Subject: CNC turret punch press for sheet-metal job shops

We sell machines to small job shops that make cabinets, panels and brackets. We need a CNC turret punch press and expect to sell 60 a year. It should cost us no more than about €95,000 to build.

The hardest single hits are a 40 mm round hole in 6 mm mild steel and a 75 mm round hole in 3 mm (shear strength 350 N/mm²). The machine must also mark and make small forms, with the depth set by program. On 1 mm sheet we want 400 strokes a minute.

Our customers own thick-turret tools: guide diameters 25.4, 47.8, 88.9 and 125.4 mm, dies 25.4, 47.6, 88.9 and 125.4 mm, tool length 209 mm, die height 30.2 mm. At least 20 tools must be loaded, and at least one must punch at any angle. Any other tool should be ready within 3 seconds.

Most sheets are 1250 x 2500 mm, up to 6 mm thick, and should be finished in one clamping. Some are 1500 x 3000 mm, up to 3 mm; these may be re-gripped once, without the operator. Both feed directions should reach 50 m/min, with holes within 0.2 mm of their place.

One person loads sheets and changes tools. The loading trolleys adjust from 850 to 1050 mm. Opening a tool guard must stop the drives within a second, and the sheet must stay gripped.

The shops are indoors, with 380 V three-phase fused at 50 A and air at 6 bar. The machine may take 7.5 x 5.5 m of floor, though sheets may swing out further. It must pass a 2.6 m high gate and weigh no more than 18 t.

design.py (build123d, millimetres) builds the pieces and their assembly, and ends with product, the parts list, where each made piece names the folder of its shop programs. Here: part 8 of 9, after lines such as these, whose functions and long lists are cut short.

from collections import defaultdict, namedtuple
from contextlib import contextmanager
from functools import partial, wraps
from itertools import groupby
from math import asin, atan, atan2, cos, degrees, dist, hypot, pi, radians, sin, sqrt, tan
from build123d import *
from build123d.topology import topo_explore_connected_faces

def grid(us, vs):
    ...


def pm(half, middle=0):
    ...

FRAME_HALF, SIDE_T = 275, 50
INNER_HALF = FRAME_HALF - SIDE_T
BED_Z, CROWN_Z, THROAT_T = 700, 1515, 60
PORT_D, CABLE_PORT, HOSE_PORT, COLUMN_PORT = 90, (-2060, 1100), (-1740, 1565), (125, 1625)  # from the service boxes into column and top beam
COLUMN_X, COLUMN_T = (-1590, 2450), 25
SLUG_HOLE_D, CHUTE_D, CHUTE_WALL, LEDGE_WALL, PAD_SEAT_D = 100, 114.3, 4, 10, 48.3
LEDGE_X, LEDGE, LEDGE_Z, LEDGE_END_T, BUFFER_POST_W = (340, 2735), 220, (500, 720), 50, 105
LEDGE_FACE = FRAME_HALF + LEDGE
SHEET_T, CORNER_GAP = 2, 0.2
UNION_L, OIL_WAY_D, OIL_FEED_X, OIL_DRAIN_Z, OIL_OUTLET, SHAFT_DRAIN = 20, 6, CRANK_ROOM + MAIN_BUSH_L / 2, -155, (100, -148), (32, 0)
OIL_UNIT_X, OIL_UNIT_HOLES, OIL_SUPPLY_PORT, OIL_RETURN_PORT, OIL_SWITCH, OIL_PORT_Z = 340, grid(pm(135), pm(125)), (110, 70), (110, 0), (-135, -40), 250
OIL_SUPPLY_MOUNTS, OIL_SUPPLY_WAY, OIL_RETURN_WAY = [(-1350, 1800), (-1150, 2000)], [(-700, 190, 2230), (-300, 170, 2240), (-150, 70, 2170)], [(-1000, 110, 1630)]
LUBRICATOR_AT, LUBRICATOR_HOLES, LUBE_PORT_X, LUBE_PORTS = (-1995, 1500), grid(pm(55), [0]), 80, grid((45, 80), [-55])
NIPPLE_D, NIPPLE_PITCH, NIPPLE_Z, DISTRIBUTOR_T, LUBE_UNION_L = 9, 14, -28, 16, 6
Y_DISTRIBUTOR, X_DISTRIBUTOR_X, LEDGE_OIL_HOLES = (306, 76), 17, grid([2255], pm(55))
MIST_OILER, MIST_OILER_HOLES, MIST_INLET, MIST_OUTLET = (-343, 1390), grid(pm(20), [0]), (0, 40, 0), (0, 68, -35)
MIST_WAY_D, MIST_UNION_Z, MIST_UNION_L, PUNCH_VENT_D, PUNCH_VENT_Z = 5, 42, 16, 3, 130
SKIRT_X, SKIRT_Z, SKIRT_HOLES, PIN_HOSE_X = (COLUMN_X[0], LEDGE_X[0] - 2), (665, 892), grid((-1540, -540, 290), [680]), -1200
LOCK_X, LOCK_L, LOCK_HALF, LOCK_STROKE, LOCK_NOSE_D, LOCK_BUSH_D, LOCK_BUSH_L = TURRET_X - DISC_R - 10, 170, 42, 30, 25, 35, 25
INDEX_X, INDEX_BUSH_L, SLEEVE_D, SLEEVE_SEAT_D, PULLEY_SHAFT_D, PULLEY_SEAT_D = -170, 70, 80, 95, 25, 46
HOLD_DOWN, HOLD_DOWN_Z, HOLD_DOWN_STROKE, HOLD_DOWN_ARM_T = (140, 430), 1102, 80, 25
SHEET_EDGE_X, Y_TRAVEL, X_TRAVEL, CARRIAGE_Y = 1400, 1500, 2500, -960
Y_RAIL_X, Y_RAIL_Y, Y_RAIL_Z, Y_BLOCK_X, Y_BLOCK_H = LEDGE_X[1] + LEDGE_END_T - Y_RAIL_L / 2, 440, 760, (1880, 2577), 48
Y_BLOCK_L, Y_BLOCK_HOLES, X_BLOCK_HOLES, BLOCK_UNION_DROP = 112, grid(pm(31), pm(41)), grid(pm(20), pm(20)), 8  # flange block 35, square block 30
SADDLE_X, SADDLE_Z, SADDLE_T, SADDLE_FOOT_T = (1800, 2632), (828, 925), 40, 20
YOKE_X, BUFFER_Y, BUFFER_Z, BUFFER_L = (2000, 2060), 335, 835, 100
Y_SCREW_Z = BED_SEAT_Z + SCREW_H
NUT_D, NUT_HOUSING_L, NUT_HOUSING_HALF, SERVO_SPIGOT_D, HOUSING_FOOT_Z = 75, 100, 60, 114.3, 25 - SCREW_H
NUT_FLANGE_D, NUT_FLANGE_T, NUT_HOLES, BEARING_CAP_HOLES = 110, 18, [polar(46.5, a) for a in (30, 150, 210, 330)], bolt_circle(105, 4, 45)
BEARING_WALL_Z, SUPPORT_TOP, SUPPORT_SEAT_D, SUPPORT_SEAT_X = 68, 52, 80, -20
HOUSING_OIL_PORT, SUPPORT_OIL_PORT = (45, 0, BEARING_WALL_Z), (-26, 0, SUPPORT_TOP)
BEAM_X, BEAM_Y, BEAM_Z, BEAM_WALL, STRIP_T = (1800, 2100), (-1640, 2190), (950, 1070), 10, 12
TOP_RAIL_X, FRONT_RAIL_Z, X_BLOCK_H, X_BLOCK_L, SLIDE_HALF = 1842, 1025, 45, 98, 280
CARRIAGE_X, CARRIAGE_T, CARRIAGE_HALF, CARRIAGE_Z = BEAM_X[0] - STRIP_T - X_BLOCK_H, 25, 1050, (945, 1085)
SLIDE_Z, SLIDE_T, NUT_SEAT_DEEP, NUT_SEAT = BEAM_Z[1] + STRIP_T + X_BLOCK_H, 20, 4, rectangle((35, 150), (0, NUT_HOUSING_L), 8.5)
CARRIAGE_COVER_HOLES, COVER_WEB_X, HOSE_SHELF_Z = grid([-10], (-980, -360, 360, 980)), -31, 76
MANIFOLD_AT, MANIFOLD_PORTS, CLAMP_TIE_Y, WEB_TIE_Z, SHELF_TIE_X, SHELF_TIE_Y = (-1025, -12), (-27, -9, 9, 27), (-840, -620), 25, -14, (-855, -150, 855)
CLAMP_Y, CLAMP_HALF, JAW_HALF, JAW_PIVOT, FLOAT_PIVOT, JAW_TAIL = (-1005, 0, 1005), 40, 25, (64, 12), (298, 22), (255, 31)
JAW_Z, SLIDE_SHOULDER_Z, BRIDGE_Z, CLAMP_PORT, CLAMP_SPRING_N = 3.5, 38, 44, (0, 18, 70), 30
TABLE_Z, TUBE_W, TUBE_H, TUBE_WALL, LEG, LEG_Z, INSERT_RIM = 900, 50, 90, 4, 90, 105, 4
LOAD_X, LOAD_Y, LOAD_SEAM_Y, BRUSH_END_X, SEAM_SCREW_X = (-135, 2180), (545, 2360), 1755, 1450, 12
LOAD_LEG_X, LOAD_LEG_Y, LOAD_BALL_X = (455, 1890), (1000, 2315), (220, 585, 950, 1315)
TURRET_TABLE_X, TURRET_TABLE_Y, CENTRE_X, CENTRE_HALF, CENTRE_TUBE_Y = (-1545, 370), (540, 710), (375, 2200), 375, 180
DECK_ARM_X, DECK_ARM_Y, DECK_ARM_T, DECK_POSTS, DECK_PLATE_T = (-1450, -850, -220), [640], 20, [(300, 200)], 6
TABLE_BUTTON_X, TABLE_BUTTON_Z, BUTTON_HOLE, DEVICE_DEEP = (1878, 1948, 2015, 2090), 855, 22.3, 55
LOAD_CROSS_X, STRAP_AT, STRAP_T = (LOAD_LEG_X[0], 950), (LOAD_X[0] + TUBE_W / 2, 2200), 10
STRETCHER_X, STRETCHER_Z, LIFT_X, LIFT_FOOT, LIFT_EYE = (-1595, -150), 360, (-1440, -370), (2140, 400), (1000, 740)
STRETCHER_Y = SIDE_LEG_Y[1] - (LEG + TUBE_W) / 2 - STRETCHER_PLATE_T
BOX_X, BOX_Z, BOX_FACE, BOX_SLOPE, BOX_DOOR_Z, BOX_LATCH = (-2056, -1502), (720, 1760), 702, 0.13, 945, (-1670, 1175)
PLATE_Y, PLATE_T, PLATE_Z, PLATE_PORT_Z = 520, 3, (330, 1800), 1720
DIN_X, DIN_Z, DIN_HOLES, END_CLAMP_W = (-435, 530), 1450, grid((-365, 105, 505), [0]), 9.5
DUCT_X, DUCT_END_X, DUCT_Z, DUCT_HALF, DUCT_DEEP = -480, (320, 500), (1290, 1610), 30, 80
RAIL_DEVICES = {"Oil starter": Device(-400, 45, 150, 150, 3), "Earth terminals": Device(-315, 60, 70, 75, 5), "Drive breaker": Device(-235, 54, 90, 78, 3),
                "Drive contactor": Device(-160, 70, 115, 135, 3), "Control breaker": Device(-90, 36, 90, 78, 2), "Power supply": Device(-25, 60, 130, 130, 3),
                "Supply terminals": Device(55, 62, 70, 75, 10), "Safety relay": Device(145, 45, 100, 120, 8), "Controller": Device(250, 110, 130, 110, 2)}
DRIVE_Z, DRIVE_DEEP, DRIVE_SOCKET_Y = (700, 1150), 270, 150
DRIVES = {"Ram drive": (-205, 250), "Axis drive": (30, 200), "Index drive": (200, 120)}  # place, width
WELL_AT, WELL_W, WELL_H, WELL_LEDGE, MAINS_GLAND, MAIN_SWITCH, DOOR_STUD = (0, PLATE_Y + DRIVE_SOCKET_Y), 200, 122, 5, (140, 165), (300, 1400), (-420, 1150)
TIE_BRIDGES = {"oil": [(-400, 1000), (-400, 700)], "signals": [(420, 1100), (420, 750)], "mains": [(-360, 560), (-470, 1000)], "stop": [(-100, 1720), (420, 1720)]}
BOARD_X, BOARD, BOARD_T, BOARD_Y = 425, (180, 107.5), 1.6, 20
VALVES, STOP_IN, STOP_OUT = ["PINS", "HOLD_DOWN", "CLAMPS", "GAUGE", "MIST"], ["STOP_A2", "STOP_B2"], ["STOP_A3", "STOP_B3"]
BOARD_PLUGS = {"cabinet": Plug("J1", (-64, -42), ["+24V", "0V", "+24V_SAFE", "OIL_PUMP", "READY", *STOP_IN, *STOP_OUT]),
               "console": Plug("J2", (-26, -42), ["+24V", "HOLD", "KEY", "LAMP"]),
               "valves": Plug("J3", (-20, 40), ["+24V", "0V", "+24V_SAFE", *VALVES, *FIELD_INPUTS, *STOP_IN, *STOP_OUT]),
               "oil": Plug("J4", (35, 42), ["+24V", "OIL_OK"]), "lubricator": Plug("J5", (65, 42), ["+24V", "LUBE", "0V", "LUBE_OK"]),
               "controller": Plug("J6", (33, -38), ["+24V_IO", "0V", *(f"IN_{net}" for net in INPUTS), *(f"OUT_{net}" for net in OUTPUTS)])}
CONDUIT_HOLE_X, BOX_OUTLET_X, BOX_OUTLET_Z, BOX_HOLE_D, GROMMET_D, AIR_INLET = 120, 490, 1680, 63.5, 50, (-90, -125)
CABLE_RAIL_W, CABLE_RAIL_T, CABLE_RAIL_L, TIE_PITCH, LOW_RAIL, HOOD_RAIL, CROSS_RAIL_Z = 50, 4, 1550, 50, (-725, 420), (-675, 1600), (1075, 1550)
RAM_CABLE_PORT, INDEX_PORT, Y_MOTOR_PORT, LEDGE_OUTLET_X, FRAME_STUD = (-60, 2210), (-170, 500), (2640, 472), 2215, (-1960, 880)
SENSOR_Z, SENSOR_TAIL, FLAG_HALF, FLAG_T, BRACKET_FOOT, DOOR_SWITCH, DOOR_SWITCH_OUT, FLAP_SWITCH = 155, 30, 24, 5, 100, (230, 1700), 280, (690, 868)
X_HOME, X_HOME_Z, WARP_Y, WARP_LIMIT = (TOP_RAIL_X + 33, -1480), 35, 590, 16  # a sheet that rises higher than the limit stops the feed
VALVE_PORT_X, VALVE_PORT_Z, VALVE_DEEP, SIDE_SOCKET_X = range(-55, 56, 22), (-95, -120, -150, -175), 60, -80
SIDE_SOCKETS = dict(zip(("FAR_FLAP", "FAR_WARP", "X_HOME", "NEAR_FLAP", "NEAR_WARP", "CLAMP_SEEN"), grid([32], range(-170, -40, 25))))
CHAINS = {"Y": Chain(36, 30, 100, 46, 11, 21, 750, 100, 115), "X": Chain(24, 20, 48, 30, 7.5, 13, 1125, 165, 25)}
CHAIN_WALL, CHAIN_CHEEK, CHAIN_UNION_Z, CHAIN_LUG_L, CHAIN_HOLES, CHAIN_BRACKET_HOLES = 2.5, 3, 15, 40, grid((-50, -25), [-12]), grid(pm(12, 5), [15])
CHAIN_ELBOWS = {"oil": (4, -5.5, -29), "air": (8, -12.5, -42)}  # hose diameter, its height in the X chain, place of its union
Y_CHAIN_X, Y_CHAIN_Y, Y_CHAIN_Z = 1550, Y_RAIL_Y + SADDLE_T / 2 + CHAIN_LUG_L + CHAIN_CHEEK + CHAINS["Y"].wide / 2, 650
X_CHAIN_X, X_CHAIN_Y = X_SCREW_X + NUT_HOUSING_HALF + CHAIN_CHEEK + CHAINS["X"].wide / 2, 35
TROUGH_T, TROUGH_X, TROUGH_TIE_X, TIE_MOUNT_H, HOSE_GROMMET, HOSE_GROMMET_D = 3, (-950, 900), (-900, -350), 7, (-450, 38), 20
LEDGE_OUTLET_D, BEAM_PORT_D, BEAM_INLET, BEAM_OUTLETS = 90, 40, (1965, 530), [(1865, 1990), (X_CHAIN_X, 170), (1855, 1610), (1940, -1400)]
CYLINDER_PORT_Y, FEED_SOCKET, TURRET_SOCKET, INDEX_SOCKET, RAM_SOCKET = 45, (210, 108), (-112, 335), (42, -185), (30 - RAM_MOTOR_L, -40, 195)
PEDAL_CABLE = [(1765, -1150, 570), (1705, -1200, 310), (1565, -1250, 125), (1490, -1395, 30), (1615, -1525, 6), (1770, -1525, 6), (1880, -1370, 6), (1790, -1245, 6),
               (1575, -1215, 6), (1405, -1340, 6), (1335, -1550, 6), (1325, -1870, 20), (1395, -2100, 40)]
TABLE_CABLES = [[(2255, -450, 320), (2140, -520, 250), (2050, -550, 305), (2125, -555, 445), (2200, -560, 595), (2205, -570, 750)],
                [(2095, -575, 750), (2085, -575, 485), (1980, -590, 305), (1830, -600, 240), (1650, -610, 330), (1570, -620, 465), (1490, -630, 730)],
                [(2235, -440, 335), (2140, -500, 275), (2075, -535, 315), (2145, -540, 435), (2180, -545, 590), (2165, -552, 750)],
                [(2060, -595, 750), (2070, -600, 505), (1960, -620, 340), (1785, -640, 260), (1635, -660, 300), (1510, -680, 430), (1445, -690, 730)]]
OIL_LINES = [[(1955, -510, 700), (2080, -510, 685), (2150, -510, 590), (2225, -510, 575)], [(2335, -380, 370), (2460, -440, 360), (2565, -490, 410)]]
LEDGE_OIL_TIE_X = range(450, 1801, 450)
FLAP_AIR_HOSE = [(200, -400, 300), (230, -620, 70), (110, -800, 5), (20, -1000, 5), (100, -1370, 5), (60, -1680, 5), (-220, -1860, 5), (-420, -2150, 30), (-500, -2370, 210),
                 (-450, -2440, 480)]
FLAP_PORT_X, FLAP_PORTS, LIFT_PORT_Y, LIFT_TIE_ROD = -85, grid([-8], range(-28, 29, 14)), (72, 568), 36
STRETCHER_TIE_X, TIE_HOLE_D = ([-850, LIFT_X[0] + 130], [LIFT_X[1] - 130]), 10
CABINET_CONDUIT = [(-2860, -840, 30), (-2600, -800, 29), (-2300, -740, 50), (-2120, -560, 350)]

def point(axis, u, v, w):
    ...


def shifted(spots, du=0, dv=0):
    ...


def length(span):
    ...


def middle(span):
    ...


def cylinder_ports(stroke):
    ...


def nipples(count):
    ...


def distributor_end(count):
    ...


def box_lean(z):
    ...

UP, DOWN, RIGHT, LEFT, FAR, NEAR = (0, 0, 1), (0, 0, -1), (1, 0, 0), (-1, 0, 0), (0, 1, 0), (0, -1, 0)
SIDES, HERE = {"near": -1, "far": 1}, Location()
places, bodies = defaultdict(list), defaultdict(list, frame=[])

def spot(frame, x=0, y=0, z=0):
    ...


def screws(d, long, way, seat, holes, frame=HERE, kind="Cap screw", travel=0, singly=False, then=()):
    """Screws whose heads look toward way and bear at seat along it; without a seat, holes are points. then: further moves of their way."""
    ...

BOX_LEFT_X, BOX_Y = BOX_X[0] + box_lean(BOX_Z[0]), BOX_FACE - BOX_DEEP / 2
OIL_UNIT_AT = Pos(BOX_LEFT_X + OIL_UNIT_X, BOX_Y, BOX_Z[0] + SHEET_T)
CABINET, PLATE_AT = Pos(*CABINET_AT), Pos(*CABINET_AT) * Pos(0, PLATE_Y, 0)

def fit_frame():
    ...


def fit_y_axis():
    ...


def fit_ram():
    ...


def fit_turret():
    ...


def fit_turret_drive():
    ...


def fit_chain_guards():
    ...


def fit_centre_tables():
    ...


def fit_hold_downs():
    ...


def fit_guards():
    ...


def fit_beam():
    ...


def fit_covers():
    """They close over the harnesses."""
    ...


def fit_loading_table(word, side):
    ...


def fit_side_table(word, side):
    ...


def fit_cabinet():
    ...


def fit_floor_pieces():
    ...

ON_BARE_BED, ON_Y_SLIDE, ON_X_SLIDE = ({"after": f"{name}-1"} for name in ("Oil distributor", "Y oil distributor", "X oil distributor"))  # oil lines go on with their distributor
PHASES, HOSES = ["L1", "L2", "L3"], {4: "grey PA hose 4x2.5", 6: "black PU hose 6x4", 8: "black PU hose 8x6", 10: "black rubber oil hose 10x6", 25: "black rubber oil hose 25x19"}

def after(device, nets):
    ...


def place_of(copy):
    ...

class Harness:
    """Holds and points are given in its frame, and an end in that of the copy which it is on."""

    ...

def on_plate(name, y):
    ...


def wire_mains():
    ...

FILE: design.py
def wire_cabinet():
    h, on_duct = Harness("Cabinet wiring", PLATE_AT, after="Main switch handle-1"), defaultdict(list)

    def terminal(name, side, by="ferrule", dx=0):
        """On the top (side 1) or underside (-1) of a device."""
        x, wide, high, _, poles = RAIL_DEVICES.get(name) or (*DRIVES[name], length(DRIVE_Z), 0, 20)
        key = f"{name} {'top' if side > 0 else 'bottom'}".lower() if by == "ferrule" else f"{name} {len(h.leaves)}".lower()
        on_duct[name in RAIL_DEVICES and side > 0].append((x + dx, h.end(key, f"{name}-1", by, (dx, DUCT_DEEP / 2, side * high / 2), (0, 0, side), **({"pitch": round(wide / max(poles, 5))} if by == "ferrule" else {}))))
        return key

    def device(name, copy):
        return h.end(name, copy, "ferrule", (0, 0, -DEVICE_DEEP), DOWN, pitch=4, **({"after": "@console door"} if name != "side stop" else {}))

    (starter, coil), (earth_in, earth), (breaker_in, breaker), (contactor_in, contactor), (control_in, control), (supply, supply_in), (plus, minus), (stop_circuit, relay) = (
        (terminal(name, 1), terminal(name, -1)) for name in list(RAIL_DEVICES)[:-1])
    controller, ethernet, bus = terminal("Controller", -1, dx=-30), terminal("Controller", 1, "RJ45"), [terminal("Controller", -1, "RJ45", 35)]
    servos = [terminal(name, 1, dx=-wide / 5) for name, (_, wide) in DRIVES.items()]
    bus += [terminal(name, 1, "RJ45", wide / 2 - inset) for name, (_, wide) in reversed(DRIVES.items()) for inset in (15, 40) if inset == 15 or name != "Ram drive"]
    board, console = h.plug("cabinet"), h.plug("console")
    switch = h.end("main switch", "Main switch-1", "ferrule", (42, 0, -50), RIGHT, FAR, pitch=18)
    cooler, side_stop = h.end("cooler", "Roof cooler-1", "ferrule", (-200, -40, 0), DOWN, pitch=6), device("side stop", "Stop button-2")
    reset, key, hold, stop = map(device, ("reset", "key", "hold", "console stop"), ("Green button-2", "Selector switch-1", "Red button-2", "Stop button-3"))
    computer, network = (h.end(name, "Panel computer-1", by, (x, 42, -100), FAR, after="@console door") for name, by, x in (("computer", "pluggable 5.08 2", -130), ("network", "RJ45", -90)))
    door_stud = h.end("door", "Earth stud-1", "ring M8", (0, 0, 8), NEAR, UP, after="@console door")

    at_mains = {starter, breaker_in, breaker, contactor_in, contactor, control_in, control, supply_in, *servos}
    for upper, z in enumerate(DUCT_Z):
        forks, last_x = [], DUCT_X
        for x, name in sorted(on_duct[bool(upper)]):
            if x - 40 > last_x + 30 and (upper or x < max(on_duct[False])[0]):
                last_x = x - 40
                forks.append(h.hold((last_x, DUCT_DEEP / 2, z), RIGHT))
            h.run(forks[-1], name, **({"cover": "grey sleeve"} if name in at_mains else {}))
        h.run(*forks, **{"in": "Wiring duct-1"})
        on_duct[bool(upper)] = forks
    for name, dx in ((board, BOARD_PLUGS["cabinet"].at[0]), (console, BOARD_PLUGS["console"].at[0])):
        h.run(forks[-1], (BOARD_X + dx - 25, 55, DUCT_Z[1] - 5), (BOARD_X + dx, 68, DIN_Z + 80), name, cover="ties")
    riser, front = h.hold((DUCT_X, DUCT_DEEP / 2 + 5, DUCT_Z[1] + 55), UP), h.hold((DUCT_X, -40, PLATE_PORT_Z), FAR)
    h.run(riser, (DUCT_X, DUCT_DEEP / 2, DUCT_Z[0] + 50), on_duct[False][0], **{"in": "Wiring duct-1"})
    h.run(riser, on_duct[True][0])
    h.run(riser, front, cover="ties")
    h.fan_out(front, switch, cooler, cover="grey sleeve")
    h.run(front, (DUCT_X + 80, -90, PLATE_PORT_Z), *h.ties("Mounting plate-1", on_plate("stop", -PLATE_T - 4), RIGHT), (470, -150, 1450), side_stop, cover="spiral")
    wall, door = (h.hold_on(f"Tie mount-{k}", (0, 0, TIE_MOUNT_H + 7), RIGHT) for k in (1, 2))
    h.entry["holds"][door]["after"] = "@console door"
    behind_door = h.run(front, wall, (-400, 60 - PLATE_Y, 1680), (-330, 30 - PLATE_Y, 1520), door, h.hold((-370, 20 - PLATE_Y, 1260), (1, 1, -0.5)), cover="spiral")
    h.fan_out(behind_door, reset, key, hold, stop, computer, network, door_stud, cover="ties")

    live, fused, switched, aux = after("Q1", PHASES), after("F1", PHASES), after("K1", PHASES), after("F2", ["L1", "N"])
    h.wires(live, 10, 28, switch, breaker_in)
    h.wires(fused, 10, 26, breaker, contactor_in)
    h.wires(switched, 10, 26, contactor, servos[0])
    h.wires(["DC+", "DC-"], 6, 16, *servos)
    h.wires(live, 4, 0.6, breaker_in, starter)
    h.wires(after("Q1", ["L1", "N"]), 4, 2, switch, control_in)
    h.wires(["PE"], 10, 0, switch, earth_in)
    for name, mm2, bar in (*((servo, 10, earth) for servo in servos), (supply_in, 1.5, earth), (cooler, 1.5, earth_in), (door_stud, 2.5, earth_in)):
        h.wires(["PE"], mm2, 0, bar, name)
    h.wires(aux, 1.5, 1.2, supply_in, control, cooler)
    for net, bar, coil_end in (("+24V", plus, coil), ("0V", minus, contactor)):
        h.wires([net], 2.5, 8, supply, bar)
        for amps, *users in ((0.6, relay), (0.5, controller), (1.8, board), (2.5, computer), (0.2, coil_end), (2.5, *servos)):
            h.wires([net], 0.75, amps, bar, *users)
    for k, (a, b) in enumerate(((stop_circuit, side_stop), (side_stop, stop), (stop, board), (board, stop_circuit))):
        h.wires([f"STOP_A{k}", f"STOP_B{k}"], 0.75, 0.05, a, b)
    for nets, *ends in ((["STO_A", "STO_B"], relay, *servos[::-1]), (["DRIVES_ON"], relay, contactor), (["READY"], stop_circuit, board), (["OIL_PUMP"], board, coil),
                        (["+24V_SAFE"], relay, board), (["RESET_0"], stop_circuit, reset), (["RESET_1"], reset, contactor_in), (["RESET_2"], contactor_in, stop_circuit),
                        (["+24V"], console, reset, key, hold), (["LAMP"], console, reset), (["KEY"], console, key), (["HOLD"], console, hold)):
        h.wires(nets, 0.75, 0.2, *ends)
    for a, b in ((ethernet, network), *zip(bus[::2], bus[1::2])):
        h.cable("Cat6 patch cable", 4, a, b)

    h = Harness("Controller cable", PLATE_AT, after="Main switch handle-1")
    ends = h.end("controller", "Controller-1", "D-sub 37", (-30, RAIL_DEVICES["Controller"].deep, 0), FAR, UP), h.plug("controller")
    h.run(ends[0], (285, 215, DIN_Z), ends[1])
    h.cable("26x0.14 screened cable", 8.5, *ends, BOARD_PLUGS["controller"].nets, 0.01)


def rail_spots(rail_copy, xs, rise):
    return [spot(place_of(rail_copy), x, 5 - CABLE_RAIL_W, rise) for x in xs]


def box_outlet(side):
    return BOX_X[1] + box_lean(BOX_OUTLET_Z), side * BOX_Y, BOX_OUTLET_Z


def on_side(side, points):
    return [(x, -side * y, z) for x, y, z in points]


def flap_port(h, side, k):
    """Counted from below."""
    return h.end(f"flap port {k + 1}", f"Flap valve-{1 + (side > 0)}", "fitting", (FLAP_PORT_X, *FLAP_PORTS[::-side][k]), LEFT, UP)


def flap_hose(h, fork, side, source):
    valve = flap_port(h, side, 0)
    h.run(fork, *on_side(side, FLAP_AIR_HOSE), valve)
    h.hose(8, source, valve)


def side_socket(h, name, by, fork):
    return h.run(fork, h.end(f"{name} port", "Valve terminal-1", by, (SIDE_SOCKET_X, *SIDE_SOCKETS[name]), LEFT, UP, keyed="numbered sleeves"))


def sensor_lead(h, name, copy):
    return h.end(name, copy, "lead", (0, -SENSOR_TAIL, 0), NEAR)


def deck_leads(h, side, in_box, on_rail):
    """Of a flap switch and a warp detector. in_box: the breakout beside the valve terminal; on_rail: that under the deck arm."""
    k, (flap, warp) = side > 0, [f"{'FAR' if side > 0 else 'NEAR'}_{kind}" for kind in ("FLAP", "WARP")]
    on_arm = h.run(on_rail, *h.mounts(f"Deck arm-{1 + k * len(DECK_ARM_X)}", [(DECK_ARM_X[0] + DECK_ARM_T / 2 + 5, side * y, z) for y, z in ((420, 600), (600, 740))], (0, side, 1)), cover="ties")
    switch = h.run(on_arm, sensor_lead(h, flap, f"Flap switch-{k + 1}"))
    under_deck = h.mounts(f"Turret deck-{k + 1}", [(TURRET_TABLE_X[0] + 25, side * (WARP_Y - 70), TABLE_Z - DECK_PLATE_T - 3)], RIGHT)
    detector = h.run(on_arm, (DECK_ARM_X[0] + 30, side * 600, 830), (DECK_ARM_X[0] + 15, side * 535, 870), *under_deck, (TURRET_TABLE_X[0] - 50, side * (WARP_Y - 35), 920), sensor_lead(h, warp, f"Warp detector-{k + 1}"))
    h.cable("6x0.25 sensor cable", 5.3, side_socket(h, flap, "M12 8", in_box), switch, ["+24V", "0V", *after(flap, STOP_IN + STOP_OUT)], 0.05)
    h.cable("3x0.25 sensor cable", 4.3, side_socket(h, warp, "M12 4", in_box), detector, ["+24V", "0V", "WARP"], 0.05)


def oil_end(h, copy, at, out, **more):
    return h.end(f"{copy} oil".lower(), copy, "fitting", at, out, RIGHT if out[2] else UP, **more)


def block_union(h, axis, number, **more):
    long, high = {"Y": (Y_BLOCK_L, Y_BLOCK_H), "X": (X_BLOCK_L, X_BLOCK_H)}[axis]
    return oil_end(h, f"{axis} block-{number}", (long / 2 + LUBE_UNION_L, 0, high - BLOCK_UNION_DROP), RIGHT, **more)


def nut_union(h, axis):
    return oil_end(h, f"{axis} nut-1", (NUT_FLANGE_T / 2, NUT_FLANGE_D / 2 + LUBE_UNION_L, 0), FAR, after=f"{axis} nut-1")

def support_union(h, fork, number, side, **more):
    """Up the side of a screw's support, and over into its oil port."""
    copy = f"Screw support-{number}"
    return h.run(fork, h.hold_on(copy, (-38, side * 46, 0), UP, "tape", **more), spot(place_of(copy), -32, side * 22, SUPPORT_TOP + 36), oil_end(h, copy, SUPPORT_OIL_PORT, UP, **more))


def chain_elbow(h, kind, outlet=False):
    _, z, x = CHAIN_ELBOWS[kind]
    return h.end(f"{kind} elbow", "X end bracket-1", "fitting", *(((x, 0, CHAIN_UNION_Z), UP) if outlet else ((-CHAINS["X"].tail, 0, z), RIGHT, FAR)))


def distributor_ports(h, copy, count, numbers, **more):
    return [h.end(f"{copy} port {k}".lower(), copy, "fitting", (nipples(count)[k - 1], -DISTRIBUTOR_T / 2, NIPPLE_Z), DOWN, **more) for k in numbers]


def oil_y_blocks(h, side, under_foot, ports):
    """Under a saddle's foot, to its front and its rear block."""
    k = side > 0
    along_foot = h.mounts(f"Saddle foot-{k + 1}", [(x, side * Y_RAIL_Y, SADDLE_Z[0] - SADDLE_FOOT_T - 3) for x in (2170, 2270, 2375)], RIGHT, **ON_Y_SLIDE)
    for number, port, way in zip((2 * k + 1, 2 * k + 2), ports, ([], along_foot)):
        h.hose(4, port, h.run(under_foot, *way, block_union(h, "Y", number, after=f"Y block-{number}")))


def oil_over_bed(h, on_trough):
    """From the first distributor back along the near ledge, and over the bed to the Y screw's support and the Y chain. Gives the port that feeds the slides."""
    support, slides = distributor_ports(h, "Oil distributor-1", 3, (2, 3))
    x, *_, (fork_x, y, fork_z) = LEDGE_X[0] + 15, *OIL_LINES[0]
    fork, mounts = h.hold((fork_x, y - 8, fork_z - 5), RIGHT), partial(h.mounts, **ON_BARE_BED)
    h.fan_out(fork, support, slides)
    on_bed = h.run(fork, *((u, v - 8, w - 10) for u, v, w in OIL_LINES[0][-2::-1]), *mounts("Ledge-1", [(u, -LEDGE_FACE - 5, LEDGE_Z[1] - 34) for u in LEDGE_OIL_TIE_X[::-1]], RIGHT),
                   (x + 10, -LEDGE_FACE - 10, LEDGE_Z[1]), *mounts("Ledge-1", [(x, -400, LEDGE_Z[1] + 5)], FAR), *mounts("Bed plate-1", [(x - 20, -90, BED_Z + 5)], FAR))
    h.hose(4, support, support_union(h, on_bed, 1, -1, after="@y slide"))
    h.run(on_bed, *mounts("Bed plate-1", [(x - 20, 90, BED_Z + 3)], FAR), *mounts("Ledge-2", [(x, 400, LEDGE_Z[1] + 3)], FAR),
          (x + 15, LEDGE_FACE + 8, LEDGE_Z[1]), *mounts("Ledge-2", [(510, LEDGE_FACE + 3, LEDGE_Z[1] - 25)], RIGHT), on_trough)
    return slides


def wire_slides(h, rail_end, in_box, clamp_air):
    """Through the Y chain to the yoke's distributor and into the beam, and through the X chain to the carriage."""
    on_trough, foot_z = [h.hold_on("Chain trough-1", (x, -3, 11), RIGHT) for x in TROUGH_TIE_X], SADDLE_Z[0] - SADDLE_FOOT_T
    moving, mounts = h.hold_on("Y end bracket-1", (-CHAINS["Y"].tail, 0, -11), RIGHT), partial(h.mounts, "Saddle foot-2", **ON_Y_SLIDE)
    h.through_chain("Y", [moving], rail_end, (330, Y_CHAIN_Y, 630), *on_trough, cover="ties")
    *blocks, support, housing, carriage, inlet = ports = distributor_ports(h, "Y oil distributor-1", 9, range(4, 10), **ON_Y_SLIDE)
    fork = h.run(moving, h.hold((2020, Y_CHAIN_Y, 884), (1, 0, -0.6)))
    under_foot = h.run(fork, (1975, 520, 878), (1982, 512, 817), *mounts([(2020, 475, foot_z - 6)], (0.5, -1, 0)), *mounts([(YOKE_X[1] + 8, 400, foot_z - 7)], FAR), cover="ties")
    h.fan_out(under_foot, *ports)
    h.hose(4, oil_over_bed(h, on_trough[0]), inlet)
    oil_y_blocks(h, 1, under_foot, blocks)

    in_inlet = h.run(fork, h.hold((BEAM_INLET[0] - 5, BEAM_INLET[1] + 8, BEAM_Z[0] + 25), (-0.1, 0.5, 1)), cover="ties")
    in_beam = h.run(in_inlet, h.hold((BEAM_INLET[0], BEAM_INLET[1] + 130, 1040), FAR), cover="ties")
    (motor_x, motor_y), (_, hose_y), (housing_x, housing_y), (home_x, home_y) = BEAM_OUTLETS
    h.run(in_beam, (1900, 1200, 968), (motor_x, motor_y - 140, 975), (motor_x, motor_y, BEAM_Z[1]), "X")
    on_housing = h.run(in_beam, (1860, 1100, 965), (housing_x, housing_y - 120, 970), (housing_x, housing_y, BEAM_Z[1]), h.hold_on("Screw drive housing-2", (193, 91, 10), UP, "tape"))
    h.hose(4, housing, h.run(on_housing, (1925, 1520, 1255), oil_end(h, "Screw drive housing-2", HOUSING_OIL_PORT, UP)))
    on_floor = h.run(in_inlet, (1930, 540, 1030), h.hold((1890, 330, 968), FAR), cover="spiral")
    near_end = h.run(h.run(on_floor, h.hold((home_x, home_y + 130, 968), FAR), cover="ties"), h.hold((home_x, home_y, BEAM_Z[1] + 5), UP), cover="spiral")
    h.hose(4, support, support_union(h, near_end, 2, 1))
    h.cable("3x0.25 sensor chain cable", 4.3, side_socket(h, "X_HOME", "M12 4", in_box), h.run(near_end, sensor_lead(h, "X_HOME", "Home sensor-2")), ["+24V", "0V", "X_HOME"], 0.05)

    oil, air = elbows = [chain_elbow(h, kind) for kind in CHAIN_ELBOWS]
    h.through_chain("X", elbows, in_beam, (2020, 750, 1000), (X_CHAIN_X, 500, 968), (X_CHAIN_X, hose_y, BEAM_Z[1] - 5))
    h.hose(8, clamp_air, air)
    h.hose(4, carriage, oil)


def wire_motors():
    """From the cabinet through the conduit into the near box, and on through the column; the clamps' hose joins it there."""
    h, (port_x, port_z), gland_x = Harness("Motor cables"), CABLE_PORT, BOX_LEFT_X + CONDUIT_HOLE_X
    motors = {"RAM": ("Ram drive", 40, "Ram motor-1", RAM_SOCKET, LEFT), "TURRET": ("Axis drive", -60, "Turret motor-1", (TURRET_SOCKET[0], 0, TURRET_SOCKET[1]), DOWN),
              "Y": ("Axis drive", 0, "Feed motor-1", (*FEED_SOCKET, 0), RIGHT), "X": ("Axis drive", 60, "Feed motor-2", (*FEED_SOCKET, 0), RIGHT),
              "LOWER": ("Index drive", -30, "Index motor-1", (0, *INDEX_SOCKET), FAR), "UPPER": ("Index drive", 25, "Index motor-2", (0, *INDEX_SOCKET), FAR)}
    sizes = {"Ram drive": ("M40", 10, 19, 28), "Axis drive": ("M23", 2.5, 12, 11), "Index drive": ("M17", 0.75, 9, 1.5)}  # plug, mm2, diameter, amps
    gather = h.hold(spot(CABINET, *WELL_AT, 250), UP)
    for axis, (servo, dx, motor, at, out) in motors.items():
        by, mm2, d, amps = sizes[servo]
        source = h.run(gather, h.end(f"{axis} drive", f"{servo}-1", "ferrule", (dx, DRIVE_SOCKET_Y, -length(DRIVE_Z) / 2), DOWN, pitch=round(0.6 * d)))
        signals = after(axis, ["DATA+", "DATA-", "BRAKE+", "BRAKE-"][:4 if axis == "RAM" else 2])
        h.cable(f"4x{mm2} screened servo chain cable", d, source, h.end(axis, motor, by, at, out, UP if out[2] == 0 else FAR), [*after(axis, "UVW"), "PE"], amps, signals)
    earth = h.run(gather, h.end("earth", "Ram drive-1", "ferrule", (-60, DRIVE_SOCKET_Y, -length(DRIVE_Z) / 2), DOWN))
    starter = h.end("starter", "Oil starter-1", "ferrule", (0, 95, -RAIL_DEVICES["Oil starter"].high / 2), DOWN, pitch=10)
    h.run(starter, spot(PLATE_AT, TIE_BRIDGES["oil"][0][0], 92, DUCT_Z[0] - DUCT_HALF), *h.ties("Mounting plate-1", [spot(PLATE_AT, *at) for at in on_plate("oil", 5)], UP), gather)
    plugs, below_board = {name: h.plug(name) for name in ("valves", "oil", "lubricator")}, h.hold(spot(PLATE_AT, BOARD_X, 130, DIN_Z - 150), UP)
    h.fan_out(below_board, *plugs.values())
    h.run(below_board, *h.ties("Mounting plate-1", [spot(PLATE_AT, *at) for at in on_plate("signals", 10)], UP), gather, cover="ties")
    glands = [h.hold(spot(place_of(f"Conduit gland-{k}"), z=-6), UP, by=f"Conduit gland-{k}") for k in (2, 1)]
    h.run(gather, glands[0])
    h.run(glands[0], *CABINET_CONDUIT, glands[1], cover="conduit 48")

    in_box = h.run(glands[1], h.hold((gland_x, -BOX_Y, 800), UP))
    valves = h.end("valves", "Valve terminal-1", "D-sub 25", (-35, 28, -190), DOWN)
    stud = h.end("frame", "Earthing bolt-1", "ring M8", (0, 0, 8), NEAR, UP)
    h.fan_out(in_box, valves)
    h.run(in_box, (-2030, -430, 860), (-1975, -330, 800), stud)
    h.run(in_box, *h.mounts("Box shell-1", [(BOX_X[0] + box_lean(1400) + 8, -600, 1400)], (BOX_SLOPE, 0, 1)), *h.mounts("Box shell-1", [(-1850, -540, BOX_Z[1] - 8)], RIGHT),
          spot(Pos(*box_outlet(-1)), z=14), *h.ties("Cable rail-3", rail_spots("Cable rail-3", (-550, -100, 350), -10), RIGHT), (INDEX_X, -310, 1490), "UPPER")
    at_port = h.run(in_box, h.hold((port_x, -FRAME_HALF - 40, port_z), FAR), cover="ties")
    clamp_air, flap_air = (h.end(name, "Valve terminal-1", "fitting", (x, 28, -190), DOWN) for name, x in (("clamp valve", 30), ("air", 55)))
    for name, x in ((clamp_air, -2015), (flap_air, -2045)):
        h.run(at_port, (x, -390, 1170), name)
    across_column, riser = rail_spots("Cable bridge-1", (-165, -125), 21), rail_spots("Cross cable rail-1", (200, 130), 16)
    in_column = h.run(at_port, *h.ties("Cable bridge-1", across_column[:1], FAR, after="Valve terminal-1"), h.hold(across_column[1], FAR))
    rising = h.run(in_column, *h.ties("Cross cable rail-1", riser[:1], UP), h.hold(riser[1], UP))
    h.run(rising, "TURRET")
    h.run(rising, *h.ties("Cross cable rail-1", rail_spots("Cross cable rail-1", [-200], 10), UP), h.hold((COLUMN_X[0] - COLUMN_T / 2, *RAM_CABLE_PORT), RIGHT, by="Cable bush-1"), "RAM")

    far_box = h.run(in_column, *h.ties("Cable bridge-1", rail_spots("Cable bridge-1", [150], 18), FAR), h.hold((port_x, FRAME_HALF + 40, port_z), FAR), cover="ties")
    pump, oil = h.end("oil pump", "Oil unit-1", "M17", (-118, 135, 380), LEFT, UP), h.end("oil", "Oil unit-1", "M12 4", (*OIL_SWITCH, OIL_PORT_Z), UP)
    lubricator = h.end("lubricator", "Lubricator-1", "M12 4", (-40, 125, -55), FAR)
    h.fan_out(far_box, oil)
    h.run(far_box, (-2090, 560, port_z), pump)
    h.run(far_box, (-2045, 520, 1280), lubricator)
    low = rail_spots("Cable rail-2", (750, 700, 250, -250, -300, -650, -750), 15)
    to_flap = h.run(far_box, (gland_x, BOX_Y - 15, 900), h.hold((gland_x, BOX_Y, BOX_Z[0] + SHEET_T / 2), UP, by="Box cable bush-1"), (-1900, 400, 470), *h.ties("Cable rail-2", low[:1], RIGHT), h.hold(low[1], RIGHT), cover="ties")
    beside_valves = h.run(at_port, (-1990, -375, 1150), h.hold((-1815, -320, 1265), UP), cover="ties")
    deck_leads(h, 1, beside_valves, to_flap)
    to_index = h.run(to_flap, *h.ties("Cable rail-2", low[2:4], RIGHT), h.hold(low[4], RIGHT), cover="ties")
    h.run(to_index, (INDEX_X - 20, FRAME_HALF - 20, INDEX_PORT[1]), "LOWER")
    rail_end = h.run(to_index, *h.ties("Cable rail-2", low[5:6], RIGHT), h.hold(low[6], RIGHT), cover="ties")
    flap_hose(h, rail_end, 1, flap_air)
    in_ledge = [(x, FRAME_HALF + LEDGE / 2, LEDGE_Z[0] + LEDGE_WALL + 7) for x in (LEDGE_X[0] + 60, LEDGE_OUTLET_X - 90)]
    mouth, outlet = h.mounts("Ledge-2", in_ledge, RIGHT)
    h.run(rail_end, mouth, outlet, (LEDGE_OUTLET_X + 60, 385, 485), *h.mounts("Ledge-2", [(2480, 385, LEDGE_Z[0] - 7)], RIGHT), (Y_MOTOR_PORT[0], FRAME_HALF - SIDE_T / 2, Y_MOTOR_PORT[1]), (2720, 110, 520), (2820, 100, 680), "Y")
    wire_slides(h, rail_end, beside_valves, clamp_air)

    h.wires(["PE"], 10, 0, earth, stud)
    h.cable("4x1 cable", 8, starter, pump, [*after("OIL", "UVW"), "PE"], 0.6)
    for name, far_end, kind, d, amps in (("valves", valves, "25x0.5 cable", 12.3, 0.2), ("oil", oil, "2x0.5 cable", 5, 0.01), ("lubricator", lubricator, "4x0.5 cable", 6, 1)):
        h.cable(kind, d, plugs[name], far_end, BOARD_PLUGS[name].nets, amps)


class FieldHarness(Harness):
    """Hoses and sensor leads from two rows of the valve terminal."""

    def __init__(self, name, rows, fork_at, along):
        super().__init__(name)
        self.fork, self.free = self.hold(fork_at, along), {kind: grid(VALVE_PORT_X, [z]) for kind, z in zip(("fitting", "M12"), rows)}

    def port(self, name, by):
        x, z = self.free[by.split()[0]].pop()
        return self.run(self.fork, self.end(f"{name} port", "Valve terminal-1", by, (x, VALVE_DEEP, z), FAR, **({} if by == "fitting" else {"keyed": "numbered sleeves"})))

    def sensor(self, name, on, at, out, signals=()):
        lead, nets = self.end(name, on, "lead", at, out, FAR if out[0] else RIGHT), ["+24V", "0V", *(after(name, signals) or [name])]
        self.cable(f"{len(nets)}x0.25 sensor cable", 3.2 + 0.35 * len(nets), self.port(name, "M12 4" if len(nets) < 5 else "M12 8"), lead, nets, 0.05)
        return lead

    def cylinder(self, name, copy, stroke, d, fork, switches=(), **more):
        for way, z in zip(("in", "out"), cylinder_ports(stroke)):
            self.hose(d, self.port(f"{name} {way}", "fitting"), self.run(fork, self.end(f"{name} {way}", copy, "fitting", (0, CYLINDER_PORT_Y, z), FAR, **more)))
        self.run(fork, self.sensor(name, copy, (0, 37, middle(cylinder_ports(stroke))), FAR, switches))


def wire_hoods():
    h = FieldHarness("Hood lines", VALVE_PORT_Z[:2], (-1900, -BOX_Y, 1560), (1, 0, 1))
    along = rail_spots("Cable rail-3", (-650, -600, -200, 200, 600), 14)
    to_pin = h.run(h.fork, spot(Pos(*box_outlet(-1)), z=-8), *h.ties("Cable rail-3", along[:1], RIGHT), h.hold(along[1], RIGHT), cover="spiral")
    h.cylinder("UPPER_PIN", "Pin cylinder-2", LOCK_STROKE, 6, h.run(to_pin, (PIN_HOSE_X, -350, 1580), *h.mounts("Near chain guard-1", [(PIN_HOSE_X, -FRAME_HALF - SHEET_T - 8, z) for z in (1450, 1250)], UP),
                                                                   h.hold((PIN_HOSE_X, -200, 1030), FAR), cover="spiral"), ["IN", "OUT"], after="@upper lock")
    to_oiler = h.run(to_pin, *h.ties("Cable rail-3", along[2:], RIGHT), cover="spiral")
    mist_air = h.run(h.fork, h.end("MIST port", "Valve terminal-1", "fitting", (VALVE_PORT_X[0], VALVE_DEEP, VALVE_PORT_Z[2]), FAR))
    h.hose(6, mist_air, h.run(to_oiler, (30, -360, 1560), h.end("mist oiler", "Mist oiler-1", "fitting", MIST_INLET, UP)))
    fork = h.run(to_oiler, h.hold((110, -410, 1590), RIGHT), cover="spiral")
    for k, (word, side) in enumerate(SIDES.items(), 1):
        h.run(fork, h.sensor(f"{word.upper()}_DOOR", f"Door switch-{k}", (0, -SENSOR_TAIL, 0), NEAR, STOP_IN + STOP_OUT))
        above = h.run(fork, (210, side * 480, 1450 - 50 * side), h.hold((HOLD_DOWN[0], side * 535, 1340), UP))
        h.cylinder(f"{word.upper()}_HOLD_DOWN", f"Hold down cylinder-{k}", HOLD_DOWN_STROKE, 6, above)
        if side < 0:
            across_throat = [(DOOR_SWITCH[0] + 8, y, CROWN_Z + 5 - CABLE_RAIL_W) for y in (-200, 200, 300)]
            fork = h.run(fork, (235, -370, 1500), *h.ties("Cross cable rail-2", across_throat[:2], FAR), h.hold(across_throat[2], FAR), cover="spiral")


def wire_tables():
    h, outlet_x = FieldHarness("Table lines", VALVE_PORT_Z[2:], (-1880, -BOX_Y, 1230), (1, 0, -1)), BOX_LEFT_X + BOX_OUTLET_X
    pressure, supply, flap_air = h.sensor("AIR_OK", "Air set-1", (50, 0, 245), UP), *(h.end(name, "Air set-1", "fitting", (x, 0, 245), UP) for name, x in (("valve air", 75), ("flap air", 100)))
    h.hose(8, supply, h.port("supply", "fitting"))
    h.fan_out(h.fork, pressure, supply)
    falling = h.run(h.fork, h.hold((outlet_x, -BOX_Y, 900), UP), cover="spiral")
    h.run(falling, (-1725, -550, 1050), flap_air)
    along = rail_spots("Cable rail-1", (-700, -650, -250, 200, 650, 750), 15)
    to_pin = h.run(falling, (outlet_x, -BOX_Y, BOX_Z[0]), *h.ties("Cable rail-1", along[:1], RIGHT), h.hold(along[1], RIGHT), cover="spiral")
    beside_valves = h.run(falling, (-1700, -400, 1130), h.hold((-1770, -330, 1330), UP), cover="ties")
    deck_leads(h, -1, beside_valves, to_pin)
    h.cylinder("LOWER_PIN", "Pin cylinder-1", LOCK_STROKE, 6, h.run(to_pin, *h.mounts("Side plate-2", [(PIN_HOSE_X, -FRAME_HALF - 8, 600)], UP), (PIN_HOSE_X, -325, 770),
                                                                   h.hold((PIN_HOSE_X, -200, 830), FAR), cover="spiral"), ["IN", "OUT"], after="@lower lock")
    rail_end = h.run(to_pin, *h.ties("Cable rail-1", along[2:5], RIGHT), h.hold(along[5], RIGHT), cover="spiral")
    flap_hose(h, rail_end, -1, flap_air)
    on_skirt = h.mounts("Turret skirt-1", [(SKIRT_X[1] - 30, -FRAME_HALF - SHEET_T - 3, 750)], (1, 0, 1))
    seen = h.run(rail_end, *h.mounts("Side plate-2", [(230, -FRAME_HALF - 3, 530)], (1, 0, 1.5)), (255, -FRAME_HALF - 10, 660), *on_skirt, (SKIRT_X[1] + 22, -FRAME_HALF + 10, 785),
                 (SKIRT_X[1] + 15, -150, 805), sensor_lead(h, "CLAMP_SEEN", "Clamp sensor-1"))
    h.cable("3x0.25 sensor cable", 4.3, side_socket(h, "CLAMP_SEEN", "M12 4", beside_valves), seen, ["+24V", "0V", "CLAMP_SEEN"], 0.05)
    mouth, last = h.mounts("Ledge-1", [(x, -FRAME_HALF - LEDGE / 2, LEDGE_Z[0] + LEDGE_WALL + 12) for x in (LEDGE_X[0] + 60, LEDGE_OUTLET_X - 90)], RIGHT)
    h.run(rail_end, mouth, last, cover="ties")
    outlet = h.run(last, h.hold((LEDGE_OUTLET_X + 25, -385, 470), (1, 0, -1.5)))
    h.run(outlet, (2235, -470, 430), (2200, -530, 600), h.hold_on("Switch flag-3", (0, -FLAG_T - 3, 70), UP, "tape"), (2200, -545, 790),
          h.sensor("Y_HOME", "Home sensor-1", (0, -SENSOR_TAIL, 0), NEAR))

    port_x, port_z = CABLE_PORT[0] + 30, CABLE_PORT[1] + 10
    pump = h.run(falling, (-1850, -430, 1090), *((port_x, y, port_z) for y in (-320, -200, 200, 320)), h.hold((-1870, 340, 1330), UP), cover="ties")
    on_ledge = [rail_end, (250, -LEDGE_FACE, 660), *h.mounts("Ledge-1", [(x, -LEDGE_FACE - 3, LEDGE_Z[1] - 20) for x in LEDGE_OIL_TIE_X], RIGHT, **ON_BARE_BED)]
    below_second = h.run(outlet, *OIL_LINES[1][:-1], h.hold(OIL_LINES[1][-1], (1, -0.3, 1.2)))
    for k, (port, way) in enumerate(zip(LUBE_PORTS, ([*on_ledge, *OIL_LINES[0]], [below_second])), 1):
        source = h.run(pump, h.end(f"lube port {k}", "Lubricator-1", "fitting", (LUBE_PORT_X, *port), RIGHT, UP))
        h.hose(4, source, h.run(*way, *distributor_ports(h, f"Oil distributor-{k}", 3, [1])))
    hole_x, hole_y = shifted(LEDGE_OIL_HOLES, 0, -FRAME_HALF - LEDGE / 2)[1]
    housing = h.run(outlet, (2222, -360, 580), (hole_x, hole_y, LEDGE_Z[1]), *h.mounts("Bed plate-1", [(2275, -190, BED_Z + 3)], FAR),
                    h.hold_on("Screw drive housing-1", (HOUSING_OIL_PORT[0], -91, 20), UP, "tape"), (2275, -35, 900), oil_end(h, "Screw drive housing-1", HOUSING_OIL_PORT, UP))
    h.hose(4, h.run(below_second, *distributor_ports(h, "Oil distributor-2", 3, [2])), housing)

    under, (left, right) = TABLE_Z - TUBE_H - 8, pm(SEAM_SCREW_X, BRUSH_END_X)
    hangers = [h.mounts("Loading long rail-1", [(x, -570, under)], RIGHT)[0] for x in (2115, 2075)]
    cross = h.mounts("Seam rail-1", [(right, y, under + rise) for y, rise in ((-700, -1), (-1500, 4), (-2100, 4))], FAR)
    to_pedal = h.run(outlet, *TABLE_CABLES[0], hangers[0], *TABLE_CABLES[1], cross[0], h.hold((right, -850, under), FAR), cover="tape")
    pedal = h.end("pedal", "Pedal hood-1", "lead", (0, 230, 45), FAR)
    h.run(to_pedal, *h.mounts("Leg rail-1", [(1680, -LOAD_LEG_Y[0], under + 2)], RIGHT), *PEDAL_CABLE, pedal)
    h.cable("2x0.75 rubber cable", 10, h.port("PEDAL", "M12 4"), pedal, ["+24V", "PEDAL"])
    stripped = h.run(to_pedal, *cross[1:], h.end("buttons", None, "strip", (1760, -2230, 840), RIGHT, FAR))
    hold, start, stop = (h.run(stripped, h.end(name, f"{name} button-1", "ferrule", (0, 0, -DEVICE_DEEP), DOWN, pitch=4, after="Blanking plug-1"), cover="ties") for name in ("Red", "Green", "Stop"))
    stop_nets = after("TABLE", STOP_IN + STOP_OUT)
    h.cable("7x0.5 cable", 7.5, h.port("buttons", "M12 8"), stripped, ["+24V", "START", "HOLD", *stop_nets])
    for nets, *ends in ((["+24V"], hold, start), (["HOLD"], hold), (["START"], start), (stop_nets, stop)):
        h.wires(nets, 0.5, 0.05, stripped, *ends)
    cross = h.mounts("Seam rail-1", [(left, y, under) for y in (-760, -1400, -1900)], FAR)
    h.cylinder("GAUGE_PIN", "Pin cylinder-3", LOCK_STROKE, 6, h.run(outlet, *TABLE_CABLES[2], hangers[1], *TABLE_CABLES[3], *cross, h.hold((1270, -2090, 760), FAR), cover="tape"))


def pipe_oil():
    """From the far box through the side plate and the column plate into the top beam."""
    (x, z), (y, column_z) = HOSE_PORT, COLUMN_PORT
    for name, d, dz, port, mounts, way in (("Supply", 10, 20, OIL_SUPPLY_PORT, OIL_SUPPLY_MOUNTS, OIL_SUPPLY_WAY), ("Return", 25, -12, OIL_RETURN_PORT, [], OIL_RETURN_WAY)):
        h = Harness(f"{name} hose")
        tank, case = h.end("tank", "Oil unit-1", "fitting", (*port, OIL_PORT_Z), UP), h.end("case", f"{name} union-1", "fitting", (0, 0, UNION_L), UP, after=f"{name} union-1")
        ports = [(x, FRAME_HALF + 50, z + dz - 12), (x, INNER_HALF + 15, z + dz), (COLUMN_X[0] - COLUMN_T / 2, y, column_z + dz)]
        h.run(tank, spot(OIL_UNIT_AT, *port, 650), *ports, *h.mounts("Side plate-1", [point("Y", *at, INNER_HALF - 6) for at in mounts], (1, 0, 1), after=f"{name} union-1"), *way, case)
        h.hose(d, tank, case)


def pipe_slides():
    """The oil lines that stay on the yoke and on the carriage."""
    h, low = Harness("Yoke oil lines", after="@y slide"), Y_SCREW_Z - 55
    nut, *blocks = ports = distributor_ports(h, "Y oil distributor-1", 9, (1, 2, 3), **ON_Y_SLIDE)
    fork, *along_yoke = h.mounts("Yoke-1", [(YOKE_X[1] + 5, y, z) for y, z in ((190, low + 35), (60, low), (-60, low), (-180, low + 25), (-300, low + 50))], FAR, **ON_Y_SLIDE)
    h.fan_out(fork, *ports)
    h.hose(4, nut, h.run(fork, nut_union(h, "Y")))
    oil_y_blocks(h, -1, h.run(fork, *along_yoke, *h.mounts("Saddle foot-1", [(YOKE_X[1] + 8, -400, SADDLE_Z[0] - SADDLE_FOOT_T - 5)], FAR, **ON_Y_SLIDE)), blocks)

    h = Harness("Carriage oil lines", place_of("X slide plate-1"), after="X end bracket-1")
    far, nut, inlet, near = distributor_ports(h, "X oil distributor-1", 4, range(1, 5), **ON_X_SLIDE)
    ends = [h.end(f"{word} end", "X oil distributor-1", "fitting", (-side * (distributor_end(4) + LUBE_UNION_L), -DISTRIBUTOR_T / 2, 0), (-side, 0, 0), UP, **ON_X_SLIDE) for word, side in reversed(SIDES.items())]
    for number, port in enumerate((far, near, *ends), 1):
        h.hose(4, port, h.run(port, block_union(h, "X", number, after=f"X block-{number}")))
    h.hose(4, nut, h.run(nut, *h.mounts("X slide plate-1", [(118, 95, -3)], (0.4, 1, 0), **ON_X_SLIDE), (143, 135, 20), nut_union(h, "X")))
    elbow, (on_top, on_end) = chain_elbow(h, "oil", True), (h.hold_on("X nut housing-1", at, along, "tape", after="X nut housing-1") for at, along in (((0, 25, 58), (1, 0.7, 0)), ((-75, -3, -10), UP)))
    h.hose(4, elbow, h.run(elbow, (290, 58, 116), on_top, (175, -18, 95), on_end, *h.mounts("X slide plate-1", [(118, -7, -3)], RIGHT, **ON_X_SLIDE), inlet))


def pipe_mist():
    h = Harness("Mist hose", after="Earthing bolt-1")
    oiler, striker = h.end("oiler", "Mist oiler-1", "fitting", MIST_OUTLET, FAR), h.end("striker", "Mist union-1", "fitting", (0, 0, MIST_UNION_L), UP)
    h.hose(6, oiler, h.run(oiler, (-25, -270, 1300), striker))


def pipe_clamps():
    """From the chain's end to the manifold; from there through the carriage cover, and along its shelf to each clamp."""
    h, (grommet_y, grommet_z) = Harness("Clamp hoses", Pos(CARRIAGE_X, CARRIAGE_Y, CARRIAGE_Z[1])), HOSE_GROMMET
    low, high = h.hold_on("Carriage-1", (8.5, CLAMP_TIE_Y[0], 42), (0, 1, 0.3), "tape"), h.hold_on("Carriage cover-1", (COVER_WEB_X + 11, CLAMP_TIE_Y[1], WEB_TIE_Z), FAR)
    *outlets, inlet = (h.run(low, h.end(f"port {k}", "Air manifold-1", "fitting", (8, 24, z), FAR)) for k, z in enumerate(MANIFOLD_PORTS, 1))
    elbow = chain_elbow(h, "air", True)
    h.run(elbow, h.hold_on("X nut housing-1", (0, NUT_HOUSING_L / 2, 60), RIGHT, "tape"), (140, -15, 120),
          *(h.hold_on("X slide plate-1", (x, y, SLIDE_T + 5), along, "tape") for x, y, along in ((70, -100, (1, 1, 0)), (25, -240, FAR))), high)
    h.run(high, low, cover="ties")
    h.hose(8, elbow, inlet)
    through = h.run(high, (30, grommet_y - 45, grommet_z - 8), h.hold_on("Hose grommet-1", (0, 0, 0.75), UP, "by"))
    ways = {side: [through, (-58, grommet_y + side * 45, 55), (-38, grommet_y + side * 160, HOSE_SHELF_Z + 10)] for side in SIDES.values()}
    for k, (y, outlet) in enumerate(zip(CLAMP_Y, outlets)):
        side = 1 if y > grommet_y else -1
        ways[side] = [h.run(*ways[side], *h.ties("Carriage cover-1", [(SHELF_TIE_X, SHELF_TIE_Y[k], HOSE_SHELF_Z + 5)], FAR))]
        h.hose(6, outlet, h.run(*ways[side], (-55, y - side * 25, 55), h.end(f"clamp {k + 1}", f"Clamp cylinder-{len(CLAMP_Y) - k}", "fitting", CLAMP_PORT, UP)))


def pipe_flaps():
    for number, (word, side) in enumerate(SIDES.items()):
        h, top = Harness(f"{word.title()} flap hoses"), STRETCHER_Z + TUBE_H / 2 + 8
        fork = h.hold((-470, side * 2400, 650), (1, 0, 1))
        for k, tie_x in enumerate(STRETCHER_TIE_X):
            barrel, at = f"Flap cylinder-{2 * number + k + 1}", place_of(f"Flap cylinder-{2 * number + k + 1}")
            foot = h.run(fork, *h.ties(f"Stretcher-{number + 1}", [(x, side * STRETCHER_Y, top) for x in tie_x], RIGHT), cover="ties")
            along_barrel = [spot(at, 20, 10, 70), h.hold_on(barrel, (LIFT_TIE_ROD, 300, LIFT_TIE_ROD + 10), FAR)]
            for n, (y, way) in enumerate(zip(LIFT_PORT_Y, ([], along_barrel))):
                h.hose(8, h.run(fork, flap_port(h, side, 1 + k + 2 * n)), h.run(foot, *way, h.end(f"lift {k + 1} {('up', 'down')[n]}", barrel, "fitting", (0, y - 9, 62), NEAR)))


def fit_machine():
    fit_frame()
    fit_y_axis()
    fit_ram()
    fit_turret()
    fit_turret_drive()
    fit_chain_guards()
    fit_centre_tables()
    fit_hold_downs()
    fit_guards()
    fit_beam()
    fit_floor_pieces()
    fit_loading_table("near", -1)
    for word, side in SIDES.items():
        fit_side_table(word, side)
    fit_cabinet()
    wire_mains()
    wire_cabinet()
    wire_motors()
    wire_hoods()
    wire_tables()
    pipe_oil()
    pipe_slides()
    pipe_mist()
    pipe_clamps()
    pipe_flaps()
    fit_loading_table("far", 1)
    screws(8, 20, DOWN, TABLE_Z - TUBE_H - STRAP_T, grid(STRAP_AT[:1], pm(STRAP_AT[1])))
    fit_covers()


def copies(name, shape):
    return [place * shape for place in places[name]]
